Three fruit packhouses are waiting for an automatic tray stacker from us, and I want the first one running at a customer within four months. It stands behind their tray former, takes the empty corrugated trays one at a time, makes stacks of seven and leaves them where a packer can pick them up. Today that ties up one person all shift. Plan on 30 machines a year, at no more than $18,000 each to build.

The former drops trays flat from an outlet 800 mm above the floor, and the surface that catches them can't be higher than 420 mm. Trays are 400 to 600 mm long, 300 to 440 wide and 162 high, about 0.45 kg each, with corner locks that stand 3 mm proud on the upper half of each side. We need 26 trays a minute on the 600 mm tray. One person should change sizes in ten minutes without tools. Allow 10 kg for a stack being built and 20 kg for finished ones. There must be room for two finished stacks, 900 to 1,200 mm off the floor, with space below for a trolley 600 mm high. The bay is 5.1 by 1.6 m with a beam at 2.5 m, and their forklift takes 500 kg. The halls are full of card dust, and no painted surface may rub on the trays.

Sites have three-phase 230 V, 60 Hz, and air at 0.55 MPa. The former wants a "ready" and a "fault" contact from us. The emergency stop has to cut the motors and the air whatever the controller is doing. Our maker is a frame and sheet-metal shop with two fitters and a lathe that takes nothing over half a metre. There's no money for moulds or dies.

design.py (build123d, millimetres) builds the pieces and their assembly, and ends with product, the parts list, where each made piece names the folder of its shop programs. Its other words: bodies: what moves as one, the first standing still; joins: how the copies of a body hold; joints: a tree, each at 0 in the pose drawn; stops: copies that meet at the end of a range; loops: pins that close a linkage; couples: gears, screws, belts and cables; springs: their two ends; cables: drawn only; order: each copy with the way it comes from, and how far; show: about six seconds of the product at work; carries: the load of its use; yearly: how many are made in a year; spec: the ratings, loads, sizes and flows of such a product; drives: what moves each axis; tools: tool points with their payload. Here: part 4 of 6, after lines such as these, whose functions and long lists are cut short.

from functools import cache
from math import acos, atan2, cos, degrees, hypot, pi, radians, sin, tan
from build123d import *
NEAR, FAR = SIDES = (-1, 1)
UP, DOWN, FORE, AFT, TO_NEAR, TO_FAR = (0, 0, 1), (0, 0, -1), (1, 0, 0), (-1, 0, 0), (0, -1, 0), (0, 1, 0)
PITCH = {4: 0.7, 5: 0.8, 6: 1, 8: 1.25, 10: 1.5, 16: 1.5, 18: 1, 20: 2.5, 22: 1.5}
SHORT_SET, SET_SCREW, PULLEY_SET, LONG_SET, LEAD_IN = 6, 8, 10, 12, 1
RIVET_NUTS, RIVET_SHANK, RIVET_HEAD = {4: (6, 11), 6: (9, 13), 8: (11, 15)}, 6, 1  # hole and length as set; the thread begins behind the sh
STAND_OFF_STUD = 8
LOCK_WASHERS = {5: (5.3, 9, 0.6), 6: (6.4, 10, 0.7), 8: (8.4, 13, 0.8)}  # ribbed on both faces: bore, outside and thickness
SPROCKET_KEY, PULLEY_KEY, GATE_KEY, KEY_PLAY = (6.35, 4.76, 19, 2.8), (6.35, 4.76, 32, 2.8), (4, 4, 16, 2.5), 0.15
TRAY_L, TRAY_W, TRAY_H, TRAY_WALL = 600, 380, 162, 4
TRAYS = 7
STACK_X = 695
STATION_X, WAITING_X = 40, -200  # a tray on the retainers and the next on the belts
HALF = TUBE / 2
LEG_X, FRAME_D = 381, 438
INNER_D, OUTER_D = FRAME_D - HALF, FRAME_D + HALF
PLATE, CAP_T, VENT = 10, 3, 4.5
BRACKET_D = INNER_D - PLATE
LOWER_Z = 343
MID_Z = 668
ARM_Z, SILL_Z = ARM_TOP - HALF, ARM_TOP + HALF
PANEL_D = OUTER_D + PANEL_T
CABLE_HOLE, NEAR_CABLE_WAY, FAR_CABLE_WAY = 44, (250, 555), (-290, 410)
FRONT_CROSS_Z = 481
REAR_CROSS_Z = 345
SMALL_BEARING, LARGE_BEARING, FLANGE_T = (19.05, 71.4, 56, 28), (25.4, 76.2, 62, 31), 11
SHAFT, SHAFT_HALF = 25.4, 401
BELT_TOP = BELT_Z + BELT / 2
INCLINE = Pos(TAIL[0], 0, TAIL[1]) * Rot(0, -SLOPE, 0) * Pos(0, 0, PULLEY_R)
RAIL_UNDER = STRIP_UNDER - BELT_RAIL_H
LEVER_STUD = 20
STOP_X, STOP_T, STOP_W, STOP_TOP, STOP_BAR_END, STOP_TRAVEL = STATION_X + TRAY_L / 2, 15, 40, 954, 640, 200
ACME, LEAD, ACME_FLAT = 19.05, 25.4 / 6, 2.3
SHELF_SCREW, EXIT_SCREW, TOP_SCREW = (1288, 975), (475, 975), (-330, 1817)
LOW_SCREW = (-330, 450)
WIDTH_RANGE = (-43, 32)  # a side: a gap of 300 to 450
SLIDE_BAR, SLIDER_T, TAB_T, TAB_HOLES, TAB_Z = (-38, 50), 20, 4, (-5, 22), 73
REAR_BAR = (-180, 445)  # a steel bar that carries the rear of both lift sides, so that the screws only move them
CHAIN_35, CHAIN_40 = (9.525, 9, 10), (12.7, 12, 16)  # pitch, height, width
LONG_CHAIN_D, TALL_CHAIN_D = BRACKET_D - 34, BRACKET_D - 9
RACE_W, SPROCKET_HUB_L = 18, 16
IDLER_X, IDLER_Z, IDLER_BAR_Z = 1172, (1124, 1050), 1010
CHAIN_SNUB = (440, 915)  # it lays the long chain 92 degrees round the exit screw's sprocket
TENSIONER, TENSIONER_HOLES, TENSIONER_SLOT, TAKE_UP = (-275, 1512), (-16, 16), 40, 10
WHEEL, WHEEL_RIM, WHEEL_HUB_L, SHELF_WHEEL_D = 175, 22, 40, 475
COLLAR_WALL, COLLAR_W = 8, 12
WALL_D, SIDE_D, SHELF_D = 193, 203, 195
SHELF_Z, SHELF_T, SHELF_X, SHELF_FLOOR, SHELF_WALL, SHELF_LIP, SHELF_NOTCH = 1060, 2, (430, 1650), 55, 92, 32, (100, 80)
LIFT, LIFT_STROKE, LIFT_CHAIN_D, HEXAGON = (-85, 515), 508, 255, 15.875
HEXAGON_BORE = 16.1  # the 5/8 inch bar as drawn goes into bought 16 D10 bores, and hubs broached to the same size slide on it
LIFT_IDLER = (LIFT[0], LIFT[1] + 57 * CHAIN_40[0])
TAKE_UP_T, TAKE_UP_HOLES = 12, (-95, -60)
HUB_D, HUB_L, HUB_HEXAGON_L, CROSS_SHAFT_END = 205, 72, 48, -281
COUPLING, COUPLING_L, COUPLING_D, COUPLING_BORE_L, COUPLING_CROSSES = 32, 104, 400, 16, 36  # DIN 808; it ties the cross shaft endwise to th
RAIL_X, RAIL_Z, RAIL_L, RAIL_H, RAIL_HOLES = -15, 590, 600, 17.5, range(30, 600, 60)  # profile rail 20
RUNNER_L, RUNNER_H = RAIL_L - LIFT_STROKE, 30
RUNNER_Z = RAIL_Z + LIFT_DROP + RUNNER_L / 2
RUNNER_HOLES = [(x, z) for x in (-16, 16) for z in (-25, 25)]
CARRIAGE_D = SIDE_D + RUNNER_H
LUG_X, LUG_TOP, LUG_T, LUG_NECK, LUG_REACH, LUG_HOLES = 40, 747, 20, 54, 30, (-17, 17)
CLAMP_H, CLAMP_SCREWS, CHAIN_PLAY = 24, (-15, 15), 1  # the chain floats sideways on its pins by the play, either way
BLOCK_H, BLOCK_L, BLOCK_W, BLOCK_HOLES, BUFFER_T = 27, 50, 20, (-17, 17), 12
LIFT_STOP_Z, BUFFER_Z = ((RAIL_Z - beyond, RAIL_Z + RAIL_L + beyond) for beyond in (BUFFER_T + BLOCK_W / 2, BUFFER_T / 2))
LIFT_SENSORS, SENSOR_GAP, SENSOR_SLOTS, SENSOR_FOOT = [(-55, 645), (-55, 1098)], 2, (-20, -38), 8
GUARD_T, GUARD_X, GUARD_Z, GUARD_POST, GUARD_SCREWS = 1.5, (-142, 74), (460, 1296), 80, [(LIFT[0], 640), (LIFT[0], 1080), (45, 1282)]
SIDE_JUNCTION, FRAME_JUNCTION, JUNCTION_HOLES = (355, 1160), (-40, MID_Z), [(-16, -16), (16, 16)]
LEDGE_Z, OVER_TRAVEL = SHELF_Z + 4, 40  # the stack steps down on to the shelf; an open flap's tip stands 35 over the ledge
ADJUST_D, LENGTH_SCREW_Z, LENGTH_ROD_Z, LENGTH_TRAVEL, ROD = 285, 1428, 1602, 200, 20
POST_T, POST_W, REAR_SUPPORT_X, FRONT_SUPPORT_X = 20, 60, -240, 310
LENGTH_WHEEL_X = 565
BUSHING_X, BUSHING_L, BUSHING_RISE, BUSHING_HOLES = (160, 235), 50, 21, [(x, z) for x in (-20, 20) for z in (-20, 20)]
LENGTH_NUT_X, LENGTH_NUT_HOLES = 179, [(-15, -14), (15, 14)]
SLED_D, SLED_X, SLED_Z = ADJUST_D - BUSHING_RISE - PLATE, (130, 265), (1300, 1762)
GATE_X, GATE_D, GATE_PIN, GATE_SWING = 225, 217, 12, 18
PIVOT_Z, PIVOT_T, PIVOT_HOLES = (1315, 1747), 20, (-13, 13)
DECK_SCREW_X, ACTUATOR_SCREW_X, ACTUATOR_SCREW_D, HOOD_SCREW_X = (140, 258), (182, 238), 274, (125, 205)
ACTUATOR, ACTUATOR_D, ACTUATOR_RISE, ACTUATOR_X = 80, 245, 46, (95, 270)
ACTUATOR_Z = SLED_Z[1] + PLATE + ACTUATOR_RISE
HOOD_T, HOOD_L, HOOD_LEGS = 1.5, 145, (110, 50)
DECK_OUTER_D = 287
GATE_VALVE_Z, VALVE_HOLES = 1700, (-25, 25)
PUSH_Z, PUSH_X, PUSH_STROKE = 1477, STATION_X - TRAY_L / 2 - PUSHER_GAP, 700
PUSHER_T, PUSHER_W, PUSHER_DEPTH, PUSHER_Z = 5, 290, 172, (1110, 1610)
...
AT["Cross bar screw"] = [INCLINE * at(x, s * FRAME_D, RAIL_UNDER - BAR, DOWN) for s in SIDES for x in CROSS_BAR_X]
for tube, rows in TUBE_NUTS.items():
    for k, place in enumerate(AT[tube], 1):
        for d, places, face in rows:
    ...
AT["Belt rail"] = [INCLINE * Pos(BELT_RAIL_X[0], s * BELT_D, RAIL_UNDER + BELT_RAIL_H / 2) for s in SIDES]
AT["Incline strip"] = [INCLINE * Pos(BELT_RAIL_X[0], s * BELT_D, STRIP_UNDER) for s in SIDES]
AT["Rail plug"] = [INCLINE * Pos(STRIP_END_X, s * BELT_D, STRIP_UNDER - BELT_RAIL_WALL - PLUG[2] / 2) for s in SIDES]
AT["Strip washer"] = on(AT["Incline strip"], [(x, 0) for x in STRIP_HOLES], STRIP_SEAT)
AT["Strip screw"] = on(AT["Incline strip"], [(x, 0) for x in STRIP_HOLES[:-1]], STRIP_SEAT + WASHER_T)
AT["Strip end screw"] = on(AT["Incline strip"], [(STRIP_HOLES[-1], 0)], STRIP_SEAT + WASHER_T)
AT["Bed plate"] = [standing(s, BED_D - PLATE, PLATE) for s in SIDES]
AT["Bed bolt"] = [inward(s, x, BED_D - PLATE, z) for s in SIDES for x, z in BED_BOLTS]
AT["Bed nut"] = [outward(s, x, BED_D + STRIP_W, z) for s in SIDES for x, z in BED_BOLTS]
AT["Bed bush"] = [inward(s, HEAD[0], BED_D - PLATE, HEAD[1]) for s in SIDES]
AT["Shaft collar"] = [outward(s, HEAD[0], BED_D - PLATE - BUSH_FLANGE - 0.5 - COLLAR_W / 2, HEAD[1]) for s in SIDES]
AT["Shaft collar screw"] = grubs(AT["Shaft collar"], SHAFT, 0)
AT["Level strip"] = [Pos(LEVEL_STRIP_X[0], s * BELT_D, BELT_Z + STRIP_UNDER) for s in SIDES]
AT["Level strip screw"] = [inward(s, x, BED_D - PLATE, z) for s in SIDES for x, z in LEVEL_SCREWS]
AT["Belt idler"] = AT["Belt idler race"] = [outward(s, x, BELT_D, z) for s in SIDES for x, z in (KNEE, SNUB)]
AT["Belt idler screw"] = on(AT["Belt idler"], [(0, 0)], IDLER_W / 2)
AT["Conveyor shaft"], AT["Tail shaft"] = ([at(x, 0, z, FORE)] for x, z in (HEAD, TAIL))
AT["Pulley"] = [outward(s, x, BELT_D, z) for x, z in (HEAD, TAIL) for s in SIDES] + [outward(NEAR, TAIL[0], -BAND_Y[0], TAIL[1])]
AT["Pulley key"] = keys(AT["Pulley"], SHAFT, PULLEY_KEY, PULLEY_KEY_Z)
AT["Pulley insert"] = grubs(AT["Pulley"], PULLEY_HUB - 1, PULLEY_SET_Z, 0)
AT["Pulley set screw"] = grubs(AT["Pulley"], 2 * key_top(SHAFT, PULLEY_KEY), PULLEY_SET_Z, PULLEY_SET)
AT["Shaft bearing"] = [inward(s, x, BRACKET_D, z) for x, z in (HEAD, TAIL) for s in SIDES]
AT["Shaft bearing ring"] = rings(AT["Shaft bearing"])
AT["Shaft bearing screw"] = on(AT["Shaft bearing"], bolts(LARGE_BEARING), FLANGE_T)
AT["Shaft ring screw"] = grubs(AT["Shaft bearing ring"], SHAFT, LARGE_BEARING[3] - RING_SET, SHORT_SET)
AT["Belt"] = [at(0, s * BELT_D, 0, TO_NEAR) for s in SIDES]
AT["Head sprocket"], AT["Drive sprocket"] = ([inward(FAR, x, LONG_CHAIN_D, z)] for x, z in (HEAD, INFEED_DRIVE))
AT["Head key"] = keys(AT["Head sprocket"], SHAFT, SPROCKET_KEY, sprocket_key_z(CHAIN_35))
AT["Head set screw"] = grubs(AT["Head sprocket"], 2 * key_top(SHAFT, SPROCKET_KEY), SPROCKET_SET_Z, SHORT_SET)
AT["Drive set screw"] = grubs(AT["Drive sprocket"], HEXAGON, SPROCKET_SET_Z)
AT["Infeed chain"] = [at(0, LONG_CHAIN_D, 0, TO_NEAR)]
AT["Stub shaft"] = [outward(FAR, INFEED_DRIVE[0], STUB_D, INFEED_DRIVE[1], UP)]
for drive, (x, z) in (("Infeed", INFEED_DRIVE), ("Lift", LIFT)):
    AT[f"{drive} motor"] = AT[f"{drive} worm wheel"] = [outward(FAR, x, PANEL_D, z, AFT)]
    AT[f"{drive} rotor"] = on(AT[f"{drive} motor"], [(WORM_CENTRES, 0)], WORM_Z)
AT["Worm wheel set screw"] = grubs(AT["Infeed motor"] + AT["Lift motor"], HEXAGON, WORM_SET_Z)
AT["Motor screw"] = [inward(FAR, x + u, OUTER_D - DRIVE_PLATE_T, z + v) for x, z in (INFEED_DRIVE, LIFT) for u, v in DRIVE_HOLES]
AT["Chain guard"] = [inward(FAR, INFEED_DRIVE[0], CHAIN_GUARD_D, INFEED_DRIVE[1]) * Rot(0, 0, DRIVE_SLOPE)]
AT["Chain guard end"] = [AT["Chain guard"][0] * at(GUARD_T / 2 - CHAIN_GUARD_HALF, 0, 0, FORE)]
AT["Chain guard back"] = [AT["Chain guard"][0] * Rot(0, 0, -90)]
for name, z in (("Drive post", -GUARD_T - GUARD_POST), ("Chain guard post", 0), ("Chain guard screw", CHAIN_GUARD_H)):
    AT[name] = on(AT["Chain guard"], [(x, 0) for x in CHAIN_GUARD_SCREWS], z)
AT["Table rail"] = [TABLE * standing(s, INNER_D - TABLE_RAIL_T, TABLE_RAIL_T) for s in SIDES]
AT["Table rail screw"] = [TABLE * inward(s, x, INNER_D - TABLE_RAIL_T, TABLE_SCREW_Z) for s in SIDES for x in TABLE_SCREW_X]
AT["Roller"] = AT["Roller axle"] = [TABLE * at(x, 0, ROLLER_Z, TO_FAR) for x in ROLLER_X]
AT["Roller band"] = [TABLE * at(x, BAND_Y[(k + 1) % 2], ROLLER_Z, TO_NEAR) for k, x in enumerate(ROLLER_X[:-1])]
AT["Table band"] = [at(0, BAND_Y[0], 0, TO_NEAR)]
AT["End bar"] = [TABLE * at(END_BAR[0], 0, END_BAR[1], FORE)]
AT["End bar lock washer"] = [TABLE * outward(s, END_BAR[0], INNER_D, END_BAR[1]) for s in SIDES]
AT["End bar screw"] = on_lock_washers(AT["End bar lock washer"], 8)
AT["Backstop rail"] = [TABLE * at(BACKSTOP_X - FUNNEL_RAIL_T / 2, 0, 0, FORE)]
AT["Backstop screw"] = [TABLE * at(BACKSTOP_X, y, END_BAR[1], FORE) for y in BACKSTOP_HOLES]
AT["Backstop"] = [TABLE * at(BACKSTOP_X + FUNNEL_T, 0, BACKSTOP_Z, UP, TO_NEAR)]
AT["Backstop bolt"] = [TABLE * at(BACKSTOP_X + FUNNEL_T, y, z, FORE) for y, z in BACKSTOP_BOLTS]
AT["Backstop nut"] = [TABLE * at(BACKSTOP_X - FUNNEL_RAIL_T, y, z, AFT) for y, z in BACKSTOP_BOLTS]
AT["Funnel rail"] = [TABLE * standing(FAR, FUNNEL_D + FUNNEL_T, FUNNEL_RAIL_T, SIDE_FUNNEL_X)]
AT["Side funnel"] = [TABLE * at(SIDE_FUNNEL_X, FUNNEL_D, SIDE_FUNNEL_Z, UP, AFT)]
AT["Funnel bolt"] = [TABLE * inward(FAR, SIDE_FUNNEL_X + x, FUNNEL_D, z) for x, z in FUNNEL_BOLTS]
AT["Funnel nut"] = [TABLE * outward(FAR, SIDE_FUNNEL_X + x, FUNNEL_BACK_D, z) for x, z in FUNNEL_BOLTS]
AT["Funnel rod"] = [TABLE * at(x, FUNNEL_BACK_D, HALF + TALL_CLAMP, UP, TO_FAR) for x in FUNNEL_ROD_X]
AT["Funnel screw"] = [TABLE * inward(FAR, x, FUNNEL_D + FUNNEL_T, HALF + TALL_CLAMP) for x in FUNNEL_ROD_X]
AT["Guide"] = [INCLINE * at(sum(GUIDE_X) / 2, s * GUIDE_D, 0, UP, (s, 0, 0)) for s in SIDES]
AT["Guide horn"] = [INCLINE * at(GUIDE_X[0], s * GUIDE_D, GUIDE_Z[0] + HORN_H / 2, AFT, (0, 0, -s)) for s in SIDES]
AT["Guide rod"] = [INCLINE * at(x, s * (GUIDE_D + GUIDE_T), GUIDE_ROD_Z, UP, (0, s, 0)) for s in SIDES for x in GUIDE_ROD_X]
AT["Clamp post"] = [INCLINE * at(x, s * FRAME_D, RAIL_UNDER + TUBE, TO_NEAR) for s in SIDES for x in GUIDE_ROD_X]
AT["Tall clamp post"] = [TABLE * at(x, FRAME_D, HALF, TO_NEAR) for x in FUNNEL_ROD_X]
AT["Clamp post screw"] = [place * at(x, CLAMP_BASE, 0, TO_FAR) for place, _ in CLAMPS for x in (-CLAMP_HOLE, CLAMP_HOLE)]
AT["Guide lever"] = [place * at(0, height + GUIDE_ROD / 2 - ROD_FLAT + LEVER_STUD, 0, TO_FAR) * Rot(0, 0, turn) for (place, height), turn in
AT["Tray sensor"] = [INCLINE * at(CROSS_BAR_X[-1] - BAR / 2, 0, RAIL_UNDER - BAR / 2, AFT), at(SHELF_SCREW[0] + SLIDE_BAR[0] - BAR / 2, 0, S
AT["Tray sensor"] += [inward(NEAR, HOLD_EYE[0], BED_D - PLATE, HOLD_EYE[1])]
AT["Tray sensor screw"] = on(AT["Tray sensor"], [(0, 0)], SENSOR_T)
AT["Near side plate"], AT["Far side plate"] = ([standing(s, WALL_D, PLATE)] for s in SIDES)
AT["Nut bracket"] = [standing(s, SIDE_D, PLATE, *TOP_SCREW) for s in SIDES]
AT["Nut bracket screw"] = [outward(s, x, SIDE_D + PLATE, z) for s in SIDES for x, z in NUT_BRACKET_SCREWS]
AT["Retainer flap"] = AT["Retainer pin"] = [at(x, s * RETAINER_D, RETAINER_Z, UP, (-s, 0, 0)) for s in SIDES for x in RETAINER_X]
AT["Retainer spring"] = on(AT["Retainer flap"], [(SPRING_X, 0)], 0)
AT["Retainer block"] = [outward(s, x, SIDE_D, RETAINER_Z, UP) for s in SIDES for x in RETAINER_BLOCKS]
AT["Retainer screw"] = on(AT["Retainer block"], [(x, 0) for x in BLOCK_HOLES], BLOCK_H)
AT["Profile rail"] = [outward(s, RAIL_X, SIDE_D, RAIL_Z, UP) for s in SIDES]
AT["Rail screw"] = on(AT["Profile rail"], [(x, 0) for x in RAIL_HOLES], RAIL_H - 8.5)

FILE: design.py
AT["Runner"] = [outward(s, RAIL_X, SIDE_D, RUNNER_Z, UP) for s in SIDES]
AT["Lift stop"], AT["Lift buffer"] = ([outward(s, RAIL_X, SIDE_D, z) for s in SIDES for z in ends] for ends in (LIFT_STOP_Z, BUFFER_Z))
AT["Lift stop screw"] = on(AT["Lift stop"], [(x, 0) for x in BLOCK_HOLES], BLOCK_H)
AT["Lift carriage"] = [standing(s, CARRIAGE_D, PLATE) for s in SIDES]
AT["Runner screw"] = [outward(s, RAIL_X + x, CARRIAGE_D + PLATE, RUNNER_Z + z) for s in SIDES for x, z in RUNNER_HOLES]
AT["Lug"] = [at(LUG_X, s * CARRIAGE_D, LUG_Z, (0, 0, -s)) for s in SIDES]
AT["Lug screw"] = [outward(s, LUG_X + x, CARRIAGE_D + PLATE, LUG_Z) for s in SIDES for x in LUG_HOLES]
AT["Chain pad"] = [standing(s, CARRIAGE_D + PLATE, CHAIN_PAD_T, STRAND_X, RUNNER_Z) for s in SIDES]
AT["Chain clamp"] = [outward(s, STRAND_X, CARRIAGE_D + PLATE + CHAIN_PAD_T, RUNNER_Z) for s in SIDES]
AT["Chain clamp screw"] = on(AT["Chain clamp"], [(x, 0) for x in CLAMP_SCREWS], CLAMP_H)
AT["Hub bearing"] = [outward(s, LIFT[0], SIDE_D, LIFT[1]) for s in SIDES]
AT["Hub bearing ring"] = rings(AT["Hub bearing"])
AT["Hub ring screw"] = grubs(AT["Hub bearing ring"], SHAFT, LARGE_BEARING[3] - RING_SET, SHORT_SET)
AT["Hub bearing screw"] = on(AT["Hub bearing"], bolts(LARGE_BEARING), FLANGE_T)
AT["Lift hub"] = [outward(s, LIFT[0], HUB_D, LIFT[1], (0, 0, s)) for s in SIDES]
AT["Lift sprocket"] = [outward(s, LIFT[0], LIFT_CHAIN_D, LIFT[1]) for s in SIDES]
AT["Lift key"] = keys(AT["Lift sprocket"], SHAFT, SPROCKET_KEY, sprocket_key_z(CHAIN_40))
AT["Lift set screw"] = grubs(AT["Lift sprocket"], 2 * key_top(SHAFT, SPROCKET_KEY), sprocket_set_z(CHAIN_40), SHORT_SET)
AT["Lift idler"] = AT["Lift idler race"] = [outward(s, LIFT_IDLER[0], LIFT_CHAIN_D, LIFT_IDLER[1]) for s in SIDES]
AT["Take up"] = [standing(s, SIDE_D, TAKE_UP_T, *LIFT_IDLER) for s in SIDES]
AT["Take up screw"] = [outward(s, LIFT_IDLER[0], SIDE_D + TAKE_UP_T, LIFT_IDLER[1] + z) for s in SIDES for z in TAKE_UP_HOLES]
AT["Lift spacer"] = [outward(s, LIFT_IDLER[0], SIDE_D + TAKE_UP_T, LIFT_IDLER[1]) for s in SIDES]
AT["Lift idler screw"] = on(AT["Lift idler"], [(0, 0)], RACE_W / 2)
AT["Lift chain"] = [at(0, s * LIFT_CHAIN_D, 0, TO_NEAR) for s in SIDES]
AT["Cross shaft"], AT["Lift stub"] = ([at(LIFT[0], y, LIFT[1], TO_FAR, UP)] for y in (CROSS_SHAFT_END, COUPLED_ENDS[1]))
AT["Lift coupling"] = [outward(FAR, LIFT[0], COUPLING_D, LIFT[1])]
AT["Coupling set screw"] = [grub for z in COUPLING_SET_Z for grub in grubs(AT["Lift coupling"], HEXAGON, z)]
AT["Lift sensor"] = [outward(NEAR, x, SIDE_D, z) for x, z in LIFT_SENSORS]
AT["Lift sensor screw"] = on(AT["Lift sensor"], [(0, y) for y in SENSOR_SLOTS], SENSOR_FOOT)
AT["Junction box"] = [outward(s, SIDE_JUNCTION[0], SIDE_D, SIDE_JUNCTION[1]) for s in SIDES]
AT["Frame box"] = [at(FRAME_JUNCTION[0], -INNER_D, FRAME_JUNCTION[1], TO_FAR)]
AT["Side box screw"], AT["Frame box screw"] = (on(AT[name], JUNCTION_HOLES, JUNCTION_T) for name in ("Junction box", "Frame box"))
AT["Near guard"], AT["Far guard"] = ([outward(s, 0, SIDE_D, 0, (0, 0, s))] for s in SIDES)
AT["Guard bottom"], AT["Guard top"] = ([at(0, s * SIDE_D, z, (0, 0, s)) for s in SIDES] for z in (GUARD_Z[0] + GUARD_T / 2, GUARD_Z[1] - GUARD_T / 2))
AT["Guard back"] = [standing(s, SIDE_D, GUARD_T) for s in SIDES]
AT["Shaft cap"] = [outward(NEAR, LIFT[0], SIDE_D + GUARD_H, LIFT[1])]
AT["Guard post"], AT["Guard screw"] = ([outward(s, x, SIDE_D + d, z) for s in SIDES for x, z in GUARD_SCREWS] for d in (0, GUARD_H))

# Length adjustment and gates
AT["Rear support"], AT["Front support"] = ([at(x, 0, 0, (s, 0, 0), (0, s, 0)) for s in SIDES] for x in (REAR_SUPPORT_X, FRONT_SUPPORT_X))
AT["Support screw"] = [inward(s, x, WALL_D, z) for s in SIDES for x, z in SUPPORT_SCREWS]
AT["Length bearing"] = [at(x + way * POST_T / 2, s * ADJUST_D, LENGTH_SCREW_Z, (way, 0, 0), UP) for s in SIDES for x, way in ((REAR_SUPPORT_X, 1), (FRONT_SUPPORT_X, -1))]
AT["Length bearing ring"] = [place * Rot(0, 0, -90 * s * place.z_axis.direction.X) for place, s in zip(AT["Length bearing"], (NEAR, NEAR, FAR, FAR))]
AT["Length ring screw"] = grubs(AT["Length bearing ring"], ACME, SMALL_BEARING[3] - RING_SET, SHORT_SET)
AT["Length bearing screw"] = on(AT["Length bearing"], bolts(SMALL_BEARING), FLANGE_T)
AT["Length screw"], AT["Handwheel"] = ([at(x, s * ADJUST_D, LENGTH_SCREW_Z, FORE, (0, -s, 0)) * Rot(0, 0, -s * 30) for s in SIDES] for x in (LENGTH_SCREW_X[0], LENGTH_WHEEL_X))
AT["Length rod"] = [at(LENGTH_ROD_X[0], s * ADJUST_D, LENGTH_ROD_Z, FORE) for s in SIDES]
AT["Rod set screw"] = grubs([at(FRONT_SUPPORT_X, s * ADJUST_D, LENGTH_ROD_Z, FORE, (0, s, 0)) for s in SIDES], ROD, 0)
LENGTH_COLLAR_X = (LENGTH_NUT_X - (BUSHING_L + COLLAR_W) / 2 - LENGTH_TRAVEL, LENGTH_NUT_X + (BUSHING_L + COLLAR_W) / 2)
AT["Length collar"] = [at(x, s * ADJUST_D, LENGTH_SCREW_Z, FORE, (0, s, 0)) for s in SIDES for x in LENGTH_COLLAR_X]
AT["Length collar screw"] = grubs(AT["Length collar"], ACME, 0)
AT["Position dial"] = [at(LENGTH_ROD_X[1], s * ADJUST_D, LENGTH_SCREW_Z, FORE, (0, s, 0)) for s in SIDES]
AT["Dial screw"] = [at(LENGTH_ROD_X[1] + DIAL_L, s * (ADJUST_D + DIAL_SCREW[0]), LENGTH_SCREW_Z + DIAL_SCREW[1], FORE) for s in SIDES]
AT["Handwheel"] += [outward(NEAR, SHELF_SCREW[0], SHELF_WHEEL_D, SHELF_SCREW[1]) * Rot(0, 0, -SHELF_WHEEL_TURN)]
AT["Handwheel set screw"] = grubs(AT["Handwheel"], ACME - 2 * ACME_FLAT, WHEEL_SET_Z, LONG_SET)
AT["Gate sled"] = [standing(s, SLED_D, PLATE) for s in SIDES]
AT["Ball bushing"] = [outward(s, x, SLED_D + PLATE, LENGTH_ROD_Z) for s in SIDES for x in BUSHING_X]
AT["Length nut"] = [outward(s, LENGTH_NUT_X, SLED_D + PLATE, LENGTH_SCREW_Z) for s in SIDES]
AT["Sled screw"] = [inward(s, x, SLED_D, z) for s in SIDES for x, z in SLED_SCREWS]
AT["Pivot block"] = [at(GATE_X, s * GATE_D, z, UP, (s, 0, 0)) for s in SIDES for z in PIVOT_Z]
AT["Pivot screw"] = [outward(s, x, SLED_D + PLATE, z) for s in SIDES for x, z in PIVOT_SCREWS]
AT["Gate pin"] = [at(GATE_X, s * GATE_D, GATE_PIN_Z[0], FORE, UP) for s in SIDES]
AT["Near gate"], AT["Far gate"] = ([at(GATE_X, s * GATE_D, 0, (0, -s, 0), (0, 0, -s))] for s in SIDES)
AT["Gate deck"] = [at(0, 0, SLED_Z[1] + PLATE / 2, (0, 0, s)) for s in SIDES]
AT["Deck screw"] = [Pos(x, s * (SLED_D + PLATE / 2), SLED_Z[1] + PLATE) for s in SIDES for x in DECK_SCREW_X]
AT["Gate actuator"] = [at(GATE_X, s * GATE_D, ACTUATOR_Z, (0, 0, s)) for s in SIDES]
AT["Actuator hub"] = [Pos(GATE_X, s * GATE_D, ACTUATOR_Z) for s in SIDES]
AT["Gate key"] = keys(AT["Actuator hub"], GATE_PIN, GATE_KEY, GATE_KEY_Z - ACTUATOR_Z)
AT["Actuator set screw"] = grubs(AT["Actuator hub"], 2 * key_top(GATE_PIN, GATE_KEY), ACTUATOR_SET_Z, SHORT_SET)
AT["Actuator screw"] = [at(x, s * ACTUATOR_SCREW_D, SLED_Z[1], DOWN) for s in SIDES for x in ACTUATOR_SCREW_X]

AT["Actuator hood"] = [at(HOOD_X, s * DECK_OUTER_D, SLED_Z[1] - PLATE / 2, UP, (s, 0, 0)) for s in SIDES]
AT["Hood lock washer"] = [outward(s, x, DECK_OUTER_D + HOOD_T, SLED_Z[1] + PLATE / 2) for s in SIDES for x in HOOD_SCREW_X]
AT["Hood screw"] = on_lock_washers(AT["Hood lock washer"], 5)
AT["Gate valve"] = [at(LENGTH_ROD_X[1], s * ADJUST_D, GATE_VALVE_Z, FORE) for s in SIDES]
AT["Gate valve screw"] = on(AT["Gate valve"], [(0, y) for y in VALVE_HOLES], VALVE_T)

# Shelf and width adjustment
SHELF_SCREWS, REAR_SCREWS = (EXIT_SCREW, SHELF_SCREW), (LOW_SCREW, TOP_SCREW)
AT["Exit screw"], AT["Shelf screw"] = ([at(x, 0, z, TO_FAR)] for x, z in SHELF_SCREWS)
AT["Rear screw"] = [at(x, 0, z, TO_FAR) for x, z in REAR_SCREWS]
NUT_SEATS = ((LOW_SCREW, SIDE_D), (TOP_SCREW, SIDE_D + PLATE), (EXIT_SCREW, SIDE_D), (SHELF_SCREW, WALL_D))
AT["Width nut"] = [outward(s, x, d, z, UP if (x, z) == TOP_SCREW else FORE) for s in SIDES for (x, z), d in NUT_SEATS]
for name, seats in (("Rear nut screw", (0, 1, 4, 5)), ("Exit nut screw", (2, 6)), ("Shelf nut screw", (3, 7))):
    AT[name] = on([AT["Width nut"][k] for k in seats], nut_screws((0, 0)), PLATE)
COLLAR_D = (WALL_D - SLIDER_T + WIDTH_RANGE[0] - COLLAR_W / 2, SIDE_D + PLATE + WIDTH_RANGE[1] + COLLAR_W / 2)
AT["Screw collar"] = [outward(NEAR, EXIT_SCREW[0], d, EXIT_SCREW[1]) for d in COLLAR_D]
AT["Screw collar screw"] = grubs(AT["Screw collar"], ACME, 0)
AT["Width bearing"] = [outward(s, x, INNER_D, z) if (s, x) == (NEAR, SHELF_SCREW[0]) else inward(s, x, BRACKET_D, z) for s in SIDES for x, z in SHELF_SCREWS]
AT["Width bearing ring"] = rings(AT["Width bearing"])
AT["Width ring screw"] = grubs(AT["Width bearing ring"], ACME, SMALL_BEARING[3] - RING_SET, SHORT_SET)
AT["Width bearing screw"] = on(AT["Width bearing"], bolts(SMALL_BEARING), FLANGE_T)
AT["Screw bush"] = [inward(s, x, BRACKET_D, z) for s in SIDES for x, z in REAR_SCREWS]
AT["Width sprocket"] = [inward(NEAR, x, LONG_CHAIN_D, z) for x, z in (*SHELF_SCREWS, LOW_SCREW)] + [inward(NEAR, x, TALL_CHAIN_D, z) for x, z in REAR_SCREWS]
AT["Width set screw"] = grubs(AT["Width sprocket"], ACME - 2 * ACME_FLAT, SPROCKET_SET_Z)
AT["Idler bar"] = [standing(NEAR, BRACKET_D, PLATE, IDLER_X)]
AT["Snub plate"], AT["Tensioner plate"] = ([standing(NEAR, BRACKET_D, PLATE, *idler)] for idler in (CHAIN_SNUB, TENSIONER))
AT["Idler bar screw"] = [inward(NEAR, x, BRACKET_D, z) for e in TENSIONER_HOLES for x, z in ((IDLER_X + e, ARM_Z), (LEG_X, CHAIN_SNUB[1] + e), (-LEG_X, TENSIONER[1] + e))]
LONG_IDLERS = [(IDLER_X, z) for z in IDLER_Z] + [CHAIN_SNUB]
AT["Chain idler"] = AT["Chain idler race"] = [inward(NEAR, x, LONG_CHAIN_D, z) for x, z in LONG_IDLERS] + [inward(NEAR, TENSIONER[0], TALL_CHAIN_D, TENSIONER[1])]
AT["Idler spacer"] = [inward(NEAR, x, BRACKET_D, z) for x, z in LONG_IDLERS]
AT["Chain idler screw"], AT["Tensioner screw"] = (on(idlers, [(0, 0)], RACE_W / 2) for idlers in (AT["Chain idler"][:-1], AT["Chain idler"][-1:]))
AT["Long chain"], AT["Tall chain"] = ([at(0, -d, 0, TO_NEAR)] for d in (LONG_CHAIN_D, TALL_CHAIN_D))
SLIDE_BARS = [(x + SLIDE_BAR[0], z + SLIDE_BAR[1]) for x, z in SHELF_SCREWS]
AT["Slide bar"], AT["Rear bar"] = ([at(x, 0, z, UP, TO_FAR) for x, z in bars] for bars in (SLIDE_BARS, [REAR_BAR]))
AT["Slide bar screw"] = [outward(s, x, INNER_D, z) for s in SIDES for x, z in SLIDE_BARS + [REAR_BAR]]
AT["Slide bush"] = [outward(s, x, WALL_D - SLIDER_T, z) for s in SIDES for x, z in SLIDE_BARS]
AT["Rear bush"] = [outward(s, REAR_BAR[0], WALL_D, REAR_BAR[1]) for s in SIDES]
AT["Slider"] = [standing(s, WALL_D - SLIDER_T, SLIDER_T, x, z) for s in SIDES for x, z in SHELF_SCREWS]
AT["Rail tab"] = [standing(s, WALL_D - SLIDER_T - TAB_T, TAB_T, x, z) for s in SIDES for x, z in SHELF_SCREWS]
AT["Rail tab screw"] = [inward(s, x + e, WALL_D - SLIDER_T - TAB_T, z + TAB_Z) for s in SIDES for x, z in SHELF_SCREWS for e in TAB_HOLES]
AT["Near shelf rail"], AT["Far shelf rail"] = ([at(0, s * (SHELF_D + SHELF_T), SHELF_Z - SHELF_T, UP, (s, 0, 0))] for s in SIDES)

# Pusher
TOP_BAR_X = -LEG_X - HALF - TIE_BAR_T
AT["Top bar"] = [at(TOP_BAR_X + TIE_BAR_T / 2, 0, TOP_BAR_Z, FORE)]
AT["Mount bar"] = [at(MOUNT_X + TIE_BAR_T / 2, 0, z, FORE) for z in MOUNT_BAR_Z]
AT["Bar screw"] = on(AT["Mount bar"] + [at(TOP_BAR_X + TIE_BAR_T / 2, 0, TOP_BAR_Z, AFT)], [(-FRAME_D, 0), (FRAME_D, 0)], TIE_BAR_T / 2)
AT["Pusher mount"] = [at(MOUNT_X - PLATE / 2, 0, PUSH_Z, FORE)]
AT["Mount screw"] = on(AT["Mount bar"], [(y, 0) for y in MOUNT_HOLE_Y], TIE_BAR_T / 2)
AT["Push bearing"] = [at(x, 0, PUSH_Z + z, way) * Rot(0, 0, turn) for x, way, turn in ((MOUNT_X, FORE, 45), (MOUNT_X - PLATE, AFT, 0)) for z in PUSH_ROD_Z]
AT["Tube grommet"] = [at(MOUNT_X, TUBE_WAY[0], PUSH_Z + TUBE_WAY[1], FORE)]
AT["Push bearing screw"] = on(AT["Push bearing"], PUSH_BEARING_HOLES, 8)
AT["Push rod"] = [at(PUSH_X - PUSHER_T, 0, PUSH_Z + z, FORE) for z in PUSH_ROD_Z]
AT["Cylinder"] = AT["Piston"] = [at(MOUNT_X - PLATE, 0, PUSH_Z, FORE)]
AT["Cylinder nut"] = [at(MOUNT_X, 0, PUSH_Z, FORE)]
SWITCH_BACK = (CYLINDER_CAP + 14, CYLINDER_L - CYLINDER_CAP - 14)
AT["Cylinder switch"] = AT["Switch band"] = [at(MOUNT_X - PLATE - back, 0, PUSH_Z, FORE, TO_NEAR) for back in SWITCH_BACK]
AT["Pusher"] = [at(PUSH_X, 0, PUSH_Z, AFT, UP)]
AT["Pusher screw"] = [at(PUSH_X, 0, PUSH_Z + z, FORE) for z in PUSH_ROD_Z]
AT["Rod joint"] = [at(PUSH_X - PUSHER_T, 0, PUSH_Z, FORE)]
AT["Rod nut"] = [at(PUSH_X - PUSHER_T - JOINT_L, 0, PUSH_Z, AFT)]
AT["Joint screw"] = on(AT["Rod joint"], [(x, 0) for x in JOINT_HOLES], PUSHER_T)
AT["Cover half"] = [at(MOUNT_X, 0, PUSH_Z, way) for way in (UP, DOWN)]
AT["Cover end"] = [at(COVER_END + COVER_T / 2, 0, PUSH_Z, FORE)]
AT["Cover lock washer"] = [outward(s, MOUNT_X - PLATE / 2, COVER_HALF, PUSH_Z + z) for s in SIDES for z in COVER_HOLES]
AT["Cover screw"] = on_lock_washers(AT["Cover lock washer"], 5)

# Cabinet and air set
BOX = outward(NEAR, CABINET_X, PANEL_D, CABINET_Z)
BACK = CABINET_WALL + BOSS_H + BACKPLATE_T
AT["Enclosure"] = AT["Door"] = [BOX]
AT["Cabinet screw"] = [outward(NEAR, x, PANEL_D + CABINET_WALL, z) for x, z in CABINET_SCREWS]
AT["Door latch"] = on([BOX], LATCHES, 0)
AT["Cable gland"] = [BOX * at(x, -CABINET / 2, z, TO_NEAR) for x, z in GLANDS]
AT["Mains plug"] = [Pos(*MAINS_PLUG)]
AT["Backplate"] = [BOX * Pos(0, 0, BACK - BACKPLATE_T / 2)]
AT["Backplate lock washer"] = on([BOX], BACKPLATE_HOLES, BACK)
AT["Backplate screw"] = on_lock_washers(AT["Backplate lock washer"], 6)
AT["DIN rail"], AT["Duct"] = (on([BOX], [(x, y) for y in rows], BACK) for x, rows in ((0, DIN_Z), (DUCT_X, DUCT_Z)))
AT["Backplate nut"] = on([BOX], BACKPLATE_NUTS, BACK)
AT["DIN rail screw"] = on([BOX], BACKPLATE_NUTS, BACK + 1)
for name, (*_, rail, places) in DEVICES.items():
    AT[name] = on([BOX], [(x, DIN_Z[rail]) for x in places], BACK)
for name, spot in CONTROLS.items():
    AT[name] = on([BOX], [spot], DOOR_FACE + SIGN_T * (name == "Emergency stop"))
AT["Stop disc"] = on([BOX], [CONTROLS["Emergency stop"]], DOOR_FACE)
SPOTS = list(CONTROLS.values())
AT["Contact block"], AT["Lock ring"], AT["Isolator switch"] = (on([BOX], spots, DOOR_FACE - CABINET_WALL) for spots in (SPOTS[:6], SPOTS[6:7], SPOTS[7:]))
AT["Earth lug"] = [BOX * at(*EARTH_STUDS[0], CABINET_WALL, UP, AFT), BOX * at(*EARTH_STUDS[1], DOOR_FACE - CABINET_WALL, DOWN, AFT)]
AT["Earth lug"] += [outward(FAR, FRAME_EARTH[0], PANEL_D, FRAME_EARTH[1], AFT)]
AT["Earth nut"], AT["Earth screw"] = (on(lugs, [(0, 0)], LUG_RING_T) for lugs in (AT["Earth lug"][:2], AT["Earth lug"][2:]))
AT["Legend plate"] = on([BOX], [(x, y + LEGEND_UP) for x, y in SPOTS[:4]], DOOR_FACE)
AT["Warning plate"] = on([BOX], [WARNING], DOOR_FACE)
for name, x in AIR_UNITS.items():
    AT[name] = [outward(NEAR, x, PANEL_D, AIR_Z)]
AT["Air set screw"] = on([AT[name][0] for name in AIR_UNITS], [(0, y) for y in AIR_HOLES], AIR_T)
AT["Air set nut"] = [inward(NEAR, x, OUTER_D, AIR_Z + z) for x in AIR_UNITS.values() for z in AIR_HOLES]
AT["Manifold"] = [inward(NEAR, MANIFOLD_X, OUTER_D, AIR_Z)]
AT["Manifold screw"] = [outward(NEAR, MANIFOLD_X + x, PANEL_D, AIR_Z + z) for x, z in MANIFOLD_HOLES]
for name, x in MANIFOLD_VALVES.items():
    AT[name] = on(AT["Manifold"], [(x, 0)], MANIFOLD_T)
AT["Valve screw"] = on(AT["Manifold"], VALVE_SCREWS, MANIFOLD_T + AIR_T)
AT["Cable grommet"] = [outward(s, x, PANEL_D, z) for s, (x, z) in zip(SIDES, (NEAR_CABLE_WAY, FAR_CABLE_WAY))]
AT["Air grommet"] = [outward(NEAR, AIR_WAY[0], PANEL_D, AIR_WAY[1])]

# Cable tie mounts, by the piece that they stick on
RISER_X, PUSHER_LANE_X, SHELF_LEAD_Z, LOOM_X, LOOM_Y = 246, -386, 1185, -243, -167
CLIPS = {
    "Cable clip": {"Door-1": [AT["Earth lug"][1] * Pos(EARTH_LUG_L + 30, 0, 0)],
                   "Cross member-2": [at(LEG_X + HALF, y, FRONT_CROSS_Z + 6, FORE) for y in (-360, -225, -75)],
                   "Stop post-1": [outward(NEAR, LEG_X + 11, HALF, z, UP) for z in (600, 660)],
                   "Arm-1": [inward(NEAR, x, INNER_D, SHELF_LEAD_Z) for x in (280, 620, 960)],
                   "Incline tube-1": [INCLINE * inward(NEAR, x, INNER_D, RAIL_UNDER + HALF) for x in (1420, 1640)]},
    "Loom clip": {"Lower rail-2": [inward(FAR, x, INNER_D, LOWER_Z + 4) for x in (-200, 20, 280)],
                  "Front leg-2": [outward(NEAR, LEG_X + 17, -INNER_D, z, UP) for z in (775, 845)],
                  "Mid rail-1": [outward(FAR, RISER_X, -INNER_D, MID_Z, UP)],
                  "Near panel-1": [outward(FAR, RISER_X, -OUTER_D, z, UP) for z in (830, 1030)]},
    "Wide clip": {"Door-1": [BOX * at(LOOM_X, 145, DOOR_FACE - CABINET_WALL, DOWN, TO_FAR)],
                  "Enclosure-1": [BOX * at(CABINET_WALL - CABINET / 2, LOOM_Y, 118, FORE, UP)],
                  "Lower rail-1": [Pos(x, -FRAME_D, LOWER_Z + HALF) for x in (-170, 200)],
                  "Cross member-1": [at(-LEG_X, y, REAR_CROSS_Z + HALF, UP, TO_FAR) for y in (-280, 0, 250)],
                  "Rear leg-1": [outward(FAR, PUSHER_LANE_X, -INNER_D, z, UP) for z in (800, 1100)],
                  "Sill-1": [inward(NEAR, -500, INNER_D, SILL_Z)]},
}
CLIP_HOSTS = {}
for name, hosts in CLIPS.items():
    AT[name] = [place for places in hosts.values() for place in places]
    CLIP_HOSTS |= {f"{name}-{k}": host for k, host in enumerate((host for host, places in hosts.items() for _ in places), 1)}

AT["Tray"] = [Pos(STACK_X, 0, SHELF_Z + k * TRAY_H) for k in range(TRAYS)] + [Pos(STATION_X, 0, LEDGE_Z), Pos(WAITING_X, 0, BELT_TOP)]


# ---------------------------------------------------------------- pieces

STEEL, STAINLESS, ALUMINIUM, SHEET_ALUMINIUM, ACETAL = "mild steel S235", "stainless steel 304", "aluminium 6061-T6", "aluminium 5052-H32", "acetal (POM)"
DARK, GREY, ORANGE, BLACK = "#4b4d53 paint", "#b4b9b7 paint", "#e8501c plastic", "#1c1c20 plastic"

MADE = {
    (STEEL, DARK): "Front leg, Rear leg, Lower rail, Mid rail, Arm, Sill, Head rail, Rear post, Mid post, Front post, Tube cap, Table cap, Foot plate, Bearing plate, Hanger, "
                   "Exit bracket, Bar bracket, Bush bracket, Drive plate, Near panel, Far panel, Service panel, Incline tube, Near table tube, Far table tube, End leg, Tail leg, Incline plate, Tie tab",
    (STEEL, "zinc steel"): "Foot pad, Cross member, End plate, Stop post, Post cap, Stop sleeve, Take up, Rear bar",
    ("galvanised steel DX51D", "zinc steel"): "Backplate",
    ("steel C45", "steel"): "Conveyor shaft, Tail shaft, Cross shaft, Lift stub, Stub shaft",
    ("steel C45", "blackened steel"): "Lift hub",
    ("steel C45", "zinc steel"): "Lift spacer, Idler spacer",
    (STAINLESS, "stainless steel"): "Table rail, Retainer flap, Retainer pin, Near gate, Far gate, Gate pin, Near shelf rail, Far shelf rail, Rail tab",
    (ALUMINIUM, "aluminium"): "Stop bar, Tray stop, Tie rod, Cross bar, Belt rail, Rail plug, Bed plate, End bar, Clamp post, Tall clamp post, Near side plate, Far side plate, Nut bracket, Lift carriage, Lug, "
                              "Chain pad, Chain clamp, Rear support, Front support, Gate sled, Gate deck, Slider, Idler bar, Tensioner plate, Top bar, Mount bar, Guide rod, Funnel rod, Slide bar, "
                              "Lift stop, Snub plate, Backstop rail, Funnel rail",
    (ALUMINIUM, DARK): "Pusher mount",
    (SHEET_ALUMINIUM, "aluminium"): "Pusher, Actuator hood, Guide, Guide horn, Backstop, Side funnel",
    (SHEET_ALUMINIUM, DARK): "Near guard, Far guard, Guard top, Guard bottom, Guard back, Chain guard, Chain guard end, Chain guard back, Cover half, Cover end",
    (ACETAL, "white plastic"): "Incline strip, Level strip, Retainer block, Pivot block, Slide bush, Rear bush",
    (ACETAL, BLACK): "Pulley",
}
SAME_AS = {"Table cap": "Tube cap", "Guard bottom": "Guard top", "Rear bush": "Slide bush"}

# Set screws, and the screws of the lift, gates, pusher and drives, go in with medium threadlocker.
SCREWS = {
    "ISO4762 M4x16": "Lift sensor screw", "ISO4762 M4x30": "Tray sensor screw", "ISO4762 M4x35": "Side box screw, Gate valve screw", "ISO4762 M4x40": "Frame box screw", "ISO4762 M4x45": "Dial screw",
    "ISO4762 M5x16": "Rail screw, Runner screw, Rail tab screw, Push bearing screw", "ISO4762 M5x25": "Pivot screw", "ISO4762 M5x30": "Level strip screw",
    "ISO4762 M5x35": "Retainer screw, Lift stop screw, Chain clamp screw", "ISO4762 M5x55": "Air set screw, Valve screw",
    "ISO4762 M6x12": "Limit screw", "ISO4762 M6x20": "Sled screw, Actuator screw, Rear nut screw",
    "ISO4762 M6x25": "Lug screw, Shelf nut screw, Strip end screw, Clamp post screw", "ISO4762 M6x35": "Exit nut screw", "ISO4762 M6x45": "Bed bolt", "ISO4762 M6x70": "Strip screw",
    "ISO4762 M8x20": "Shaft bearing screw, Hub bearing screw, Length bearing screw, Width bearing screw, Motor screw, Nut bracket screw, Take up screw",
    "ISO4762 M8x25": "Tie screw, Slide bar screw, Cross member screw, Incline screw, Idler bar screw", "ISO4762 M8x30": "Mount screw, Tensioner screw",
    "ISO4762 M8x35": "Belt idler screw, Bar screw", "ISO4762 M8x40": "Cross bar screw", "ISO4762 M8x55": "Chain idler screw", "ISO4762 M10x60": "Lift idler screw",
    "ISO7380 M4x12": "DIN rail screw", "ISO7380 M5x10": "Hood screw, Cover screw", "ISO7380 M5x20": "Deck screw", "ISO7380 M6x10": "Earth screw",
    "ISO7380 M6x12": "Backplate screw, Guard screw, Chain guard screw", "ISO7380 M6x16": "Table rail screw, Backstop screw, Backstop bolt, Funnel bolt", "ISO7380 M8x16": "End bar screw", "ISO7380 M8x20": "Cabinet screw",
    "ISO10642 M6x16": "Joint screw", "ISO10642 M6x20": "Pusher screw, Funnel screw", "ISO10642 M8x25": "Support screw",
    "ISO4026 M6x6": "Actuator set screw, Head set screw, Lift set screw, Shaft ring screw, Hub ring screw, Length ring screw, Width ring screw",
    "ISO4026 M6x8": "Drive set screw, Worm wheel set screw, Coupling set screw, Width set screw, Rod set screw, Length collar screw, Screw collar screw, Shaft collar screw",
    "ISO4026 M6x10": "Pulley set screw", "ISO4026 M6x12": "Handwheel set screw", "INSERT M6x8": "Pulley insert", "ISO4035 M10x1.25": "Rod nut",
    "ISO4032 M5": "Air set nut", "ISO4032 M6": "Sleeve nut, Earth nut", "ISO7040 M6": "Bed nut, Backstop nut, Funnel nut", "ISO7089 M6": "Strip washer", "ISO4035 M20": "Foot nut", "ROD M20x140": "Foot stud", "GLAND M16": "Cable gland",
}


def thread(d, start, end, male=False, pitch=None):
    return {"male": male, "d": d, "pitch": pitch or PITCH[d], "from": list(start), "to": list(end)}


def tapped(d, points, z0, z1):
    return [thread(d, (x, y, z0), (x, y, z1)) for x, y in points]


def hub_thread(bore, outside, z):
    return [thread(6, (outside / 2, 0, z), (bore / 2, 0, z))]


def unit(name, finish, grams, material="steel", threads=None):
    return {"bought": name, "finish": finish, "material": material, "grams": grams, **({"threads": threads} if threads else {})}


def rivet_nut(d, grams):
    return {**unit(f"rivet nut M{d}, steel, countersunk", "zinc steel", grams, threads=tapped(d, [(0, 0)], -RIVET_SHANK, -RIVET_NUTS[d][1])), "set": True}


def lock_washer(d, grams):
    return unit(f"ribbed lock washer M{d}, " + " x ".join(map(str, LOCK_WASHERS[d])), "zinc steel", grams, "spring steel")


def stand_off(length, grams):
    return unit(f"hexagon stand-off M6 x {length}, male-female", "zinc steel", grams, threads=[thread(6, (0, 0, 0), (0, 0, -STAND_OFF_STUD), True)] + tapped(6, [(0, 0)], length, length - 14))


WORM = 10
INFEED_UNIT = f"three-phase motor 230 V 180 W 1750 rpm, NEMA 56C, with worm gearbox {WORM}:1, hexagon bore 16 D10"
LIFT_UNIT = f"three-phase brake motor 230 V 370 W 1750 rpm, NEMA 56C, 5 Nm brake 24 V 22 W, 24 V encoder, with worm gearbox {WORM}:1, hexagon bore 16 D10"
WIDTH_UNIT, LENGTH_UNIT = "lead screw 3/4-6 Acme, 4140 steel, right and left hand, with flats and bronze flange nuts", "lead screw 3/4-6 Acme, 4140 steel, with a flat and bronze nut block"
SMALL_UNIT, LARGE_UNIT = "two-bolt flange bearing SBLF204-12, sealed", "two-bolt flange bearing SBLF205-16, sealed"
ENCLOSURE_UNIT = "steel enclosure 610 x 610 x 235 with hinged door and quarter-turn latches"
CYLINDER_UNIT = "air cylinder ISO 6432 25 x 700, cushioned, long rod, magnetic piston"
ACTUATOR_UNIT = "rotary air actuator, scotch yoke, 8 Nm, keyed hollow shaft, adjustable stops, open and shut switches on one M8 plug"
RAIL_UNIT, ROLLER_UNIT = "linear guide: profile rail 20 x 600 with long runner", "aluminium conveyor roller 48.3 x 814, two grooves, ball bearings, 11 mm hexagon axle"
BARREL_THREAD, RING_THREAD = [thread(22, (0, 0, 0), (0, 0, -CONTROL_BARREL), True)], [thread(22, (0, 0, 0), (0, 0, -CONTROL_BARREL))]
LEVER = unit("adjustable clamp lever M6 x 20", BLACK, 45, "zinc", [thread(6, (0, 0, 0), (0, 0, -LEVER_STUD), True)])
WORM_THREAD = hub_thread(HEXAGON_BORE, 35, WORM_SET_Z)
SENSOR = "24 V 0.5 W, PNP, M8 plug"
KEYWAY = 2 * (key_top(SHAFT, SPROCKET_KEY) + KEY_PLAY)

BOUGHT = {
    "Infeed motor": unit(INFEED_UNIT, "#5a6470 paint", 7600, "aluminium", tapped(8, DRIVE_HOLES, 0, 14)),
    "Infeed rotor": unit(INFEED_UNIT, "steel", 1700), "Infeed worm wheel": unit(INFEED_UNIT, "bronze", 1100, "bronze", WORM_THREAD),
    "Lift motor": unit(LIFT_UNIT, "#5a6470 paint", 10800, "aluminium", tapped(8, DRIVE_HOLES, 0, 14)),
    "Lift rotor": unit(LIFT_UNIT, "steel", 2300), "Lift worm wheel": unit(LIFT_UNIT, "bronze", 1100, "bronze", WORM_THREAD),
    **{name: unit(LARGE_UNIT, "black paint", 270, "cast iron") for name in ("Shaft bearing", "Hub bearing")},
    **{name: unit(LARGE_UNIT, "steel", 150, threads=hub_thread(SHAFT, SHAFT + 12, LARGE_BEARING[3] - RING_SET)) for name in ("Shaft bearing ring", "Hub bearing ring")},
    **{name: unit(SMALL_UNIT, "black paint", 190, "cast iron") for name in ("Width bearing", "Length bearing")},
    **{name: unit(SMALL_UNIT, "steel", 110, threads=hub_thread(ACME, ACME + 12, SMALL_BEARING[3] - RING_SET)) for name in ("Width bearing ring", "Length bearing ring")},
    "Screw bush": unit("flanged bronze bush 12 x 16 x 10", "bronze", 14, "bronze"),
    "Bed bush": unit("flanged polymer bush 25.4 x 32 x 10", BLACK, 7, "acetal"),
    "Belt": unit("round belt 9.5, polyurethane, 5110 long, welded endless", ORANGE, 470, "TPU"),
    "Table band": unit("round belt 5, polyurethane, 610 long", ORANGE, 15, "TPU"), "Roller band": unit("round belt 5, polyurethane, 243 long", ORANGE, 6, "TPU"),
    "Belt idler": unit("round-belt idler 60 with ball bearing", BLACK, 85, "acetal"), "Belt idler race": unit("round-belt idler 60 with ball bearing", "steel", 35),
    "Roller": unit(ROLLER_UNIT, "aluminium", 760, "aluminium"), "Roller axle": unit(ROLLER_UNIT, "zinc steel", 690),
    "Guide lever": LEVER, "Stop lever": LEVER,
    "Handwheel": unit("three-spoke handwheel 175 with handle, bore 19.05", "black paint", 900, "aluminium", hub_thread(ACME, 42, WHEEL_SET_Z)),
    "Width sprocket": unit("sprocket ANSI 35, 16 teeth, bore 19.05", "blackened steel", 110, threads=hub_thread(ACME, 32, SPROCKET_SET_Z)),
    "Drive sprocket": unit("sprocket ANSI 35, 16 teeth, hexagon bore 16 D10", "blackened steel", 120, threads=hub_thread(HEXAGON_BORE, 32, SPROCKET_SET_Z)),
    "Head sprocket": unit("sprocket ANSI 35, 19 teeth, bore 25.4 with keyway", "blackened steel", 140, threads=hub_thread(KEYWAY, 42, SPROCKET_SET_Z)),
    "Lift sprocket": unit("sprocket ANSI 40, 20 teeth, bore 25.4 with keyway", "blackened steel", 370, threads=hub_thread(KEYWAY, 42, sprocket_set_z(CHAIN_40))),
    **{name: unit("parallel key 6.35 x 4.76 x 19, round ends", "steel", 4.2) for name in ("Head key", "Lift key")},
    "Pulley key": unit("parallel key 6.35 x 4.76 x 32, round ends", "steel", 7.3), "Gate key": unit("parallel key DIN 6885 A 4 x 4 x 16", "steel", 1.9),
    "Lift coupling": unit("double universal joint DIN 808, 32 x 104, greased, 45 Nm, hexagon bores 16 D10", "blackened steel", 450, threads=[t for z in COUPLING_SET_Z for t in hub_thread(HEXAGON_BORE, COUPLING, z)]),
    "Lift buffer": unit("self-adhesive polyurethane buffer pad 50 x 27 x 12", "black rubber", 19, "TPU"),
    "Shaft cap": unit("snap-in shaft end cap for a 25 hole", BLACK, 12, "HDPE"),
    "Stop cap": unit("soft rubber end cap for a 25.4 square bar", "black rubber", 10, "rubber"),
    "Chain idler": unit("idler sprocket ANSI 35, 16 teeth, with ball bearing", "blackened steel", 38), "Chain idler race": unit("idler sprocket ANSI 35, 16 teeth, with ball bearing", "steel", 25),
    "Lift idler": unit("idler sprocket ANSI 40, 20 teeth, with ball bearing", "blackened steel", 250), "Lift idler race": unit("idler sprocket ANSI 40, 20 teeth, with ball bearing", "steel", 25),
    "Long chain": unit("roller chain ANSI 35, 408 links", "blackened steel", 1240), "Tall chain": unit("roller chain ANSI 35, 304 links", "blackened steel", 950),
    "Infeed chain": unit("roller chain ANSI 35, 76 links", "blackened steel", 250), "Lift chain": unit("roller chain ANSI 40, 134 links, one with extended pins", "blackened steel", 1055),
    "Shelf screw": unit(WIDTH_UNIT, "steel", 1700), "Exit screw": unit(WIDTH_UNIT, "steel", 1500), "Rear screw": unit(WIDTH_UNIT, "steel", 1480),
    "Width nut": unit(WIDTH_UNIT, "brass", 260, "bronze"),
    "Length screw": unit(LENGTH_UNIT, "steel", 1600), "Length nut": unit(LENGTH_UNIT, "brass", 560, "bronze", tapped(6, NUT_BLOCK_HOLES, 0, 12)),
    **{name: unit("threaded shaft collar 3/4-6 Acme", "blackened steel", 60, threads=hub_thread(ACME, ACME + 2 * COLLAR_WALL, 0)) for name in ("Screw collar", "Length collar")},
    "Shaft collar": unit("shaft collar 25.4", "blackened steel", 75, threads=hub_thread(SHAFT, SHAFT + 2 * COLLAR_WALL, 0)),
    "M4 rivet nut": rivet_nut(4, 1.5), "M6 rivet nut": rivet_nut(6, 4), "M8 rivet nut": rivet_nut(8, 6), "Backplate nut": rivet_nut(4, 1.5),
    "End bar lock washer": lock_washer(8, 0.5), "Hood lock washer": lock_washer(5, 0.2), "Cover lock washer": lock_washer(5, 0.2), "Backplate lock washer": lock_washer(6, 0.3),
    "Guard post": stand_off(GUARD_POST, 53), "Drive post": stand_off(GUARD_POST, 53), "Chain guard post": stand_off(CHAIN_GUARD_POST, 19),
    "Length rod": unit("hardened and ground shaft 20 h6 x 570", "chrome", 1400),
    "Push rod": unit("hardened and ground shaft 20 h6 x 1150, end tapped M6", "chrome", 2830, threads=tapped(6, [(0, 0)], 0, -18)),
    "Ball bushing": unit("linear ball bearing block SC20UU", "aluminium", 260, "aluminium", tapped(6, BUSHING_HOLES, 0, 12)),
    "Push bearing": unit("flanged tandem linear ball bearing LMF20LUU", "steel", 260),
    "Position dial": unit("mechanical position counter, hollow shaft 19.05", "light grey plastic", 130, "PA6"),
    "Profile rail": unit(RAIL_UNIT, "steel", 1330), "Runner": unit(RAIL_UNIT, "steel", 390, threads=tapped(5, [(z, x) for x, z in RUNNER_HOLES], RUNNER_H, RUNNER_H - 8)),
    "Retainer spring": {**unit("torsion spring, wire 1, 6 coils of 13, wound 60 degrees tight", "stainless steel", 2, "stainless spring steel 301"), "flexible": True},
    "Cylinder": unit(CYLINDER_UNIT, "stainless steel", 720, "stainless steel", [thread(22, (0, 0, 0), (0, 0, NOSE_L), True)]),
    "Piston": unit(CYLINDER_UNIT, "chrome", 680, threads=[thread(PISTON_ROD, (0, 0, PISTON_REACH - ROD_THREAD_L), (0, 0, PISTON_REACH), True, ROD_PITCH)]),
    "Rod joint": unit("floating flange joint M10 x 1.25, 2 mm offset", "zinc steel", 225,
                      threads=[thread(PISTON_ROD, (0, 0, -JOINT_L), (0, 0, JOINT_DEPTH + 2 - JOINT_L), pitch=ROD_PITCH)] + tapped(6, [(x, 0) for x in JOINT_HOLES], 0, -JOINT_T)),
    "Cylinder nut": unit("cylinder nose nut M22 x 1.5", "zinc steel", 35, threads=tapped(22, [(0, 0)], 0, 10)),
    "Cylinder switch": unit(f"magnetic cylinder switch {SENSOR}", BLACK, 2, "PA6"),
    "Switch band": {**unit("band clip for a cylinder switch", "stainless steel", 3, "stainless steel"), "flexible": True},
    "Manifold": unit("valve manifold, two stations, 1/4 NPT", "aluminium", 480, "aluminium", tapped(6, MANIFOLD_SCREWS, 0, 12) + tapped(5, VALVE_SCREWS, MANIFOLD_T, MANIFOLD_T - 12)),
    "Cable grommet": unit("rubber grommet for a 44 hole", "black rubber", 5, "rubber"), "Air grommet": unit("rubber grommet for a 14 hole", "grey rubber", 1.5, "rubber"),
    "Tube grommet": unit("rubber grommet for a 36 hole in 10 mm plate", "black rubber", 7, "rubber"),
    "Leg nut": {"bought": "ISO4032 M20", "finish": DARK},
    **{name: {"bought": "ISO7380 M8x16", "finish": "zinc steel"} for name in ("Panel screw", "Service screw")}, "Manifold screw": {"bought": "ISO7380 M6x12", "finish": "zinc steel"},
    "Gate actuator": unit(ACTUATOR_UNIT, "#2a2320 paint", 1250, "aluminium",
                          [t for way in (-1, 1) for t in tapped(6, [(x - GATE_X, ACTUATOR_SCREW_D - GATE_D) for x in ACTUATOR_SCREW_X], way * ACTUATOR_RISE, way * (ACTUATOR_RISE - 14))]),
    "Actuator hub": unit(ACTUATOR_UNIT, "steel", 270, threads=hub_thread(2 * (key_top(GATE_PIN, GATE_KEY) + KEY_PLAY), ACTUATOR_HUB, ACTUATOR_SET_Z)),
    "Gate valve": unit("solenoid valve 5/2 with exhaust throttles, 24 V 2 W", BLACK, 140, "aluminium"), "Pusher valve": unit("solenoid valve 5/2 with flow controls, 24 V 2 W", "aluminium", 320, "aluminium"),
    "Dump valve": unit("soft-start dump valve with pressure switch, 24 V 2 W", "dark grey plastic", 330, "aluminium"),
    "Lock-out valve": unit("lock-out air valve 1/4 NPT", "#d8b412 plastic", 160, "aluminium"), "Filter regulator": unit("air filter regulator 1/4 NPT, 0.55 MPa", BLACK, 260, "aluminium"),
    "Tray sensor": unit(f"photo-eye {SENSOR}", BLACK, 20, "ABS"), "Lift sensor": unit(f"inductive sensor, 5 mm on all metals, {SENSOR}", "#d8b412 plastic", 25, "PBT"),
    "Stop eye": unit(f"photo-eye with M18 nose {SENSOR}", "#d8c412 plastic", 35, "ABS", [thread(18, (0, 0, 0), (0, 0, 1 - STOP_T), True)]),
    **{name: unit("sensor and valve junction box, M8 sockets", "dark grey plastic", 110, "PBT") for name in ("Junction box", "Frame box")},
    "Mains plug": unit("locking plug NEMA L15-20, three-phase 230 V 20 A, with cord grip", BLACK, 110, "PA6"),
    "Enclosure": unit(ENCLOSURE_UNIT, GREY, 10900, threads=tapped(6, BACKPLATE_HOLES, CABINET_WALL + BOSS_H, CABINET_WALL)
                      + [thread(16, (x, -CABINET / 2, z), (x, GLAND_PLATE - CABINET / 2, z)) for x, z in GLANDS]
                      + [thread(6, (*EARTH_STUDS[0], CABINET_WALL), (*EARTH_STUDS[0], CABINET_WALL + EARTH_STUD_L), True)]),
    "Door": unit(ENCLOSURE_UNIT, GREY, 5000, threads=[thread(6, (*EARTH_STUDS[1], DOOR_FACE - CABINET_WALL), (*EARTH_STUDS[1], DOOR_FACE - CABINET_WALL - EARTH_STUD_L), True)]),
    "Earth lug": unit("earth ring terminal M6, serrated", "zinc steel", 4, "copper"),
    "Cable clip": unit("self-adhesive cable tie mount, 8 wide", "white plastic", 0.6, "PA6"), "Loom clip": unit("self-adhesive cable tie mount, 20 wide", "white plastic", 1, "PA6"),
    "Wide clip": unit("self-adhesive cable tie mount, 44 wide", "white plastic", 2, "PA6"),
    "Door latch": unit(ENCLOSURE_UNIT, "blackened steel", 60, "zinc"),
    "DIN rail": unit("top-hat rail EN 60715 35 x 7.5", "zinc steel", 140), "Duct": unit("slotted wiring duct 40 x 60", "grey plastic", 82, "PVC"),
    "Breaker": unit("circuit breaker, three poles, 230 V 10 A", "light grey plastic", 350, "PA6"),
    "Contactor": unit("contactor 9 A, coil 24 V, with mirror contact", "dark grey plastic", 480, "PA6"),
    "Power supply": unit("power supply 230 V to 24 V 120 W", "aluminium", 600, "aluminium"),
    "Relay": unit("interface relay 24 V 6 A", "#d9822b plastic", 60, "PA6"),
    "Brake relay": unit("solid-state relay 24 V 3 A, with varistor", "#d9822b plastic", 60, "PA6"),
    "Fuse": unit("fuse terminal with fuse 24 V 4 A", "dark grey plastic", 20, "PA6"), "Brake fuse": unit("fuse terminal with fuse 24 V 2 A", "dark grey plastic", 20, "PA6"),
    "Inverter": unit("inverter 230 V 400 W, 2.5 A, 3.8 A peak, safe torque off", "dark grey plastic", 900, "PC-ABS"),
    "Controller": unit("PLC 24 V 10 W, 24 inputs with encoder counter, 16 transistor outputs", "grey plastic", 560, "PC-ABS"),
    "Safety relay": unit("safety relay 24 V, two channels, four force-guided contacts, feedback loop", "#c0281e plastic", 330, "PA6"),
    "Terminal strip": unit("terminal blocks, 50 ways with earth terminals", "#d8d2bc plastic", 380, "PA6"),
    "Ready lamp": unit("pilot lamp 22 mm, amber, 24 V", "#f08a1c plastic", 25, "PC", BARREL_THREAD),
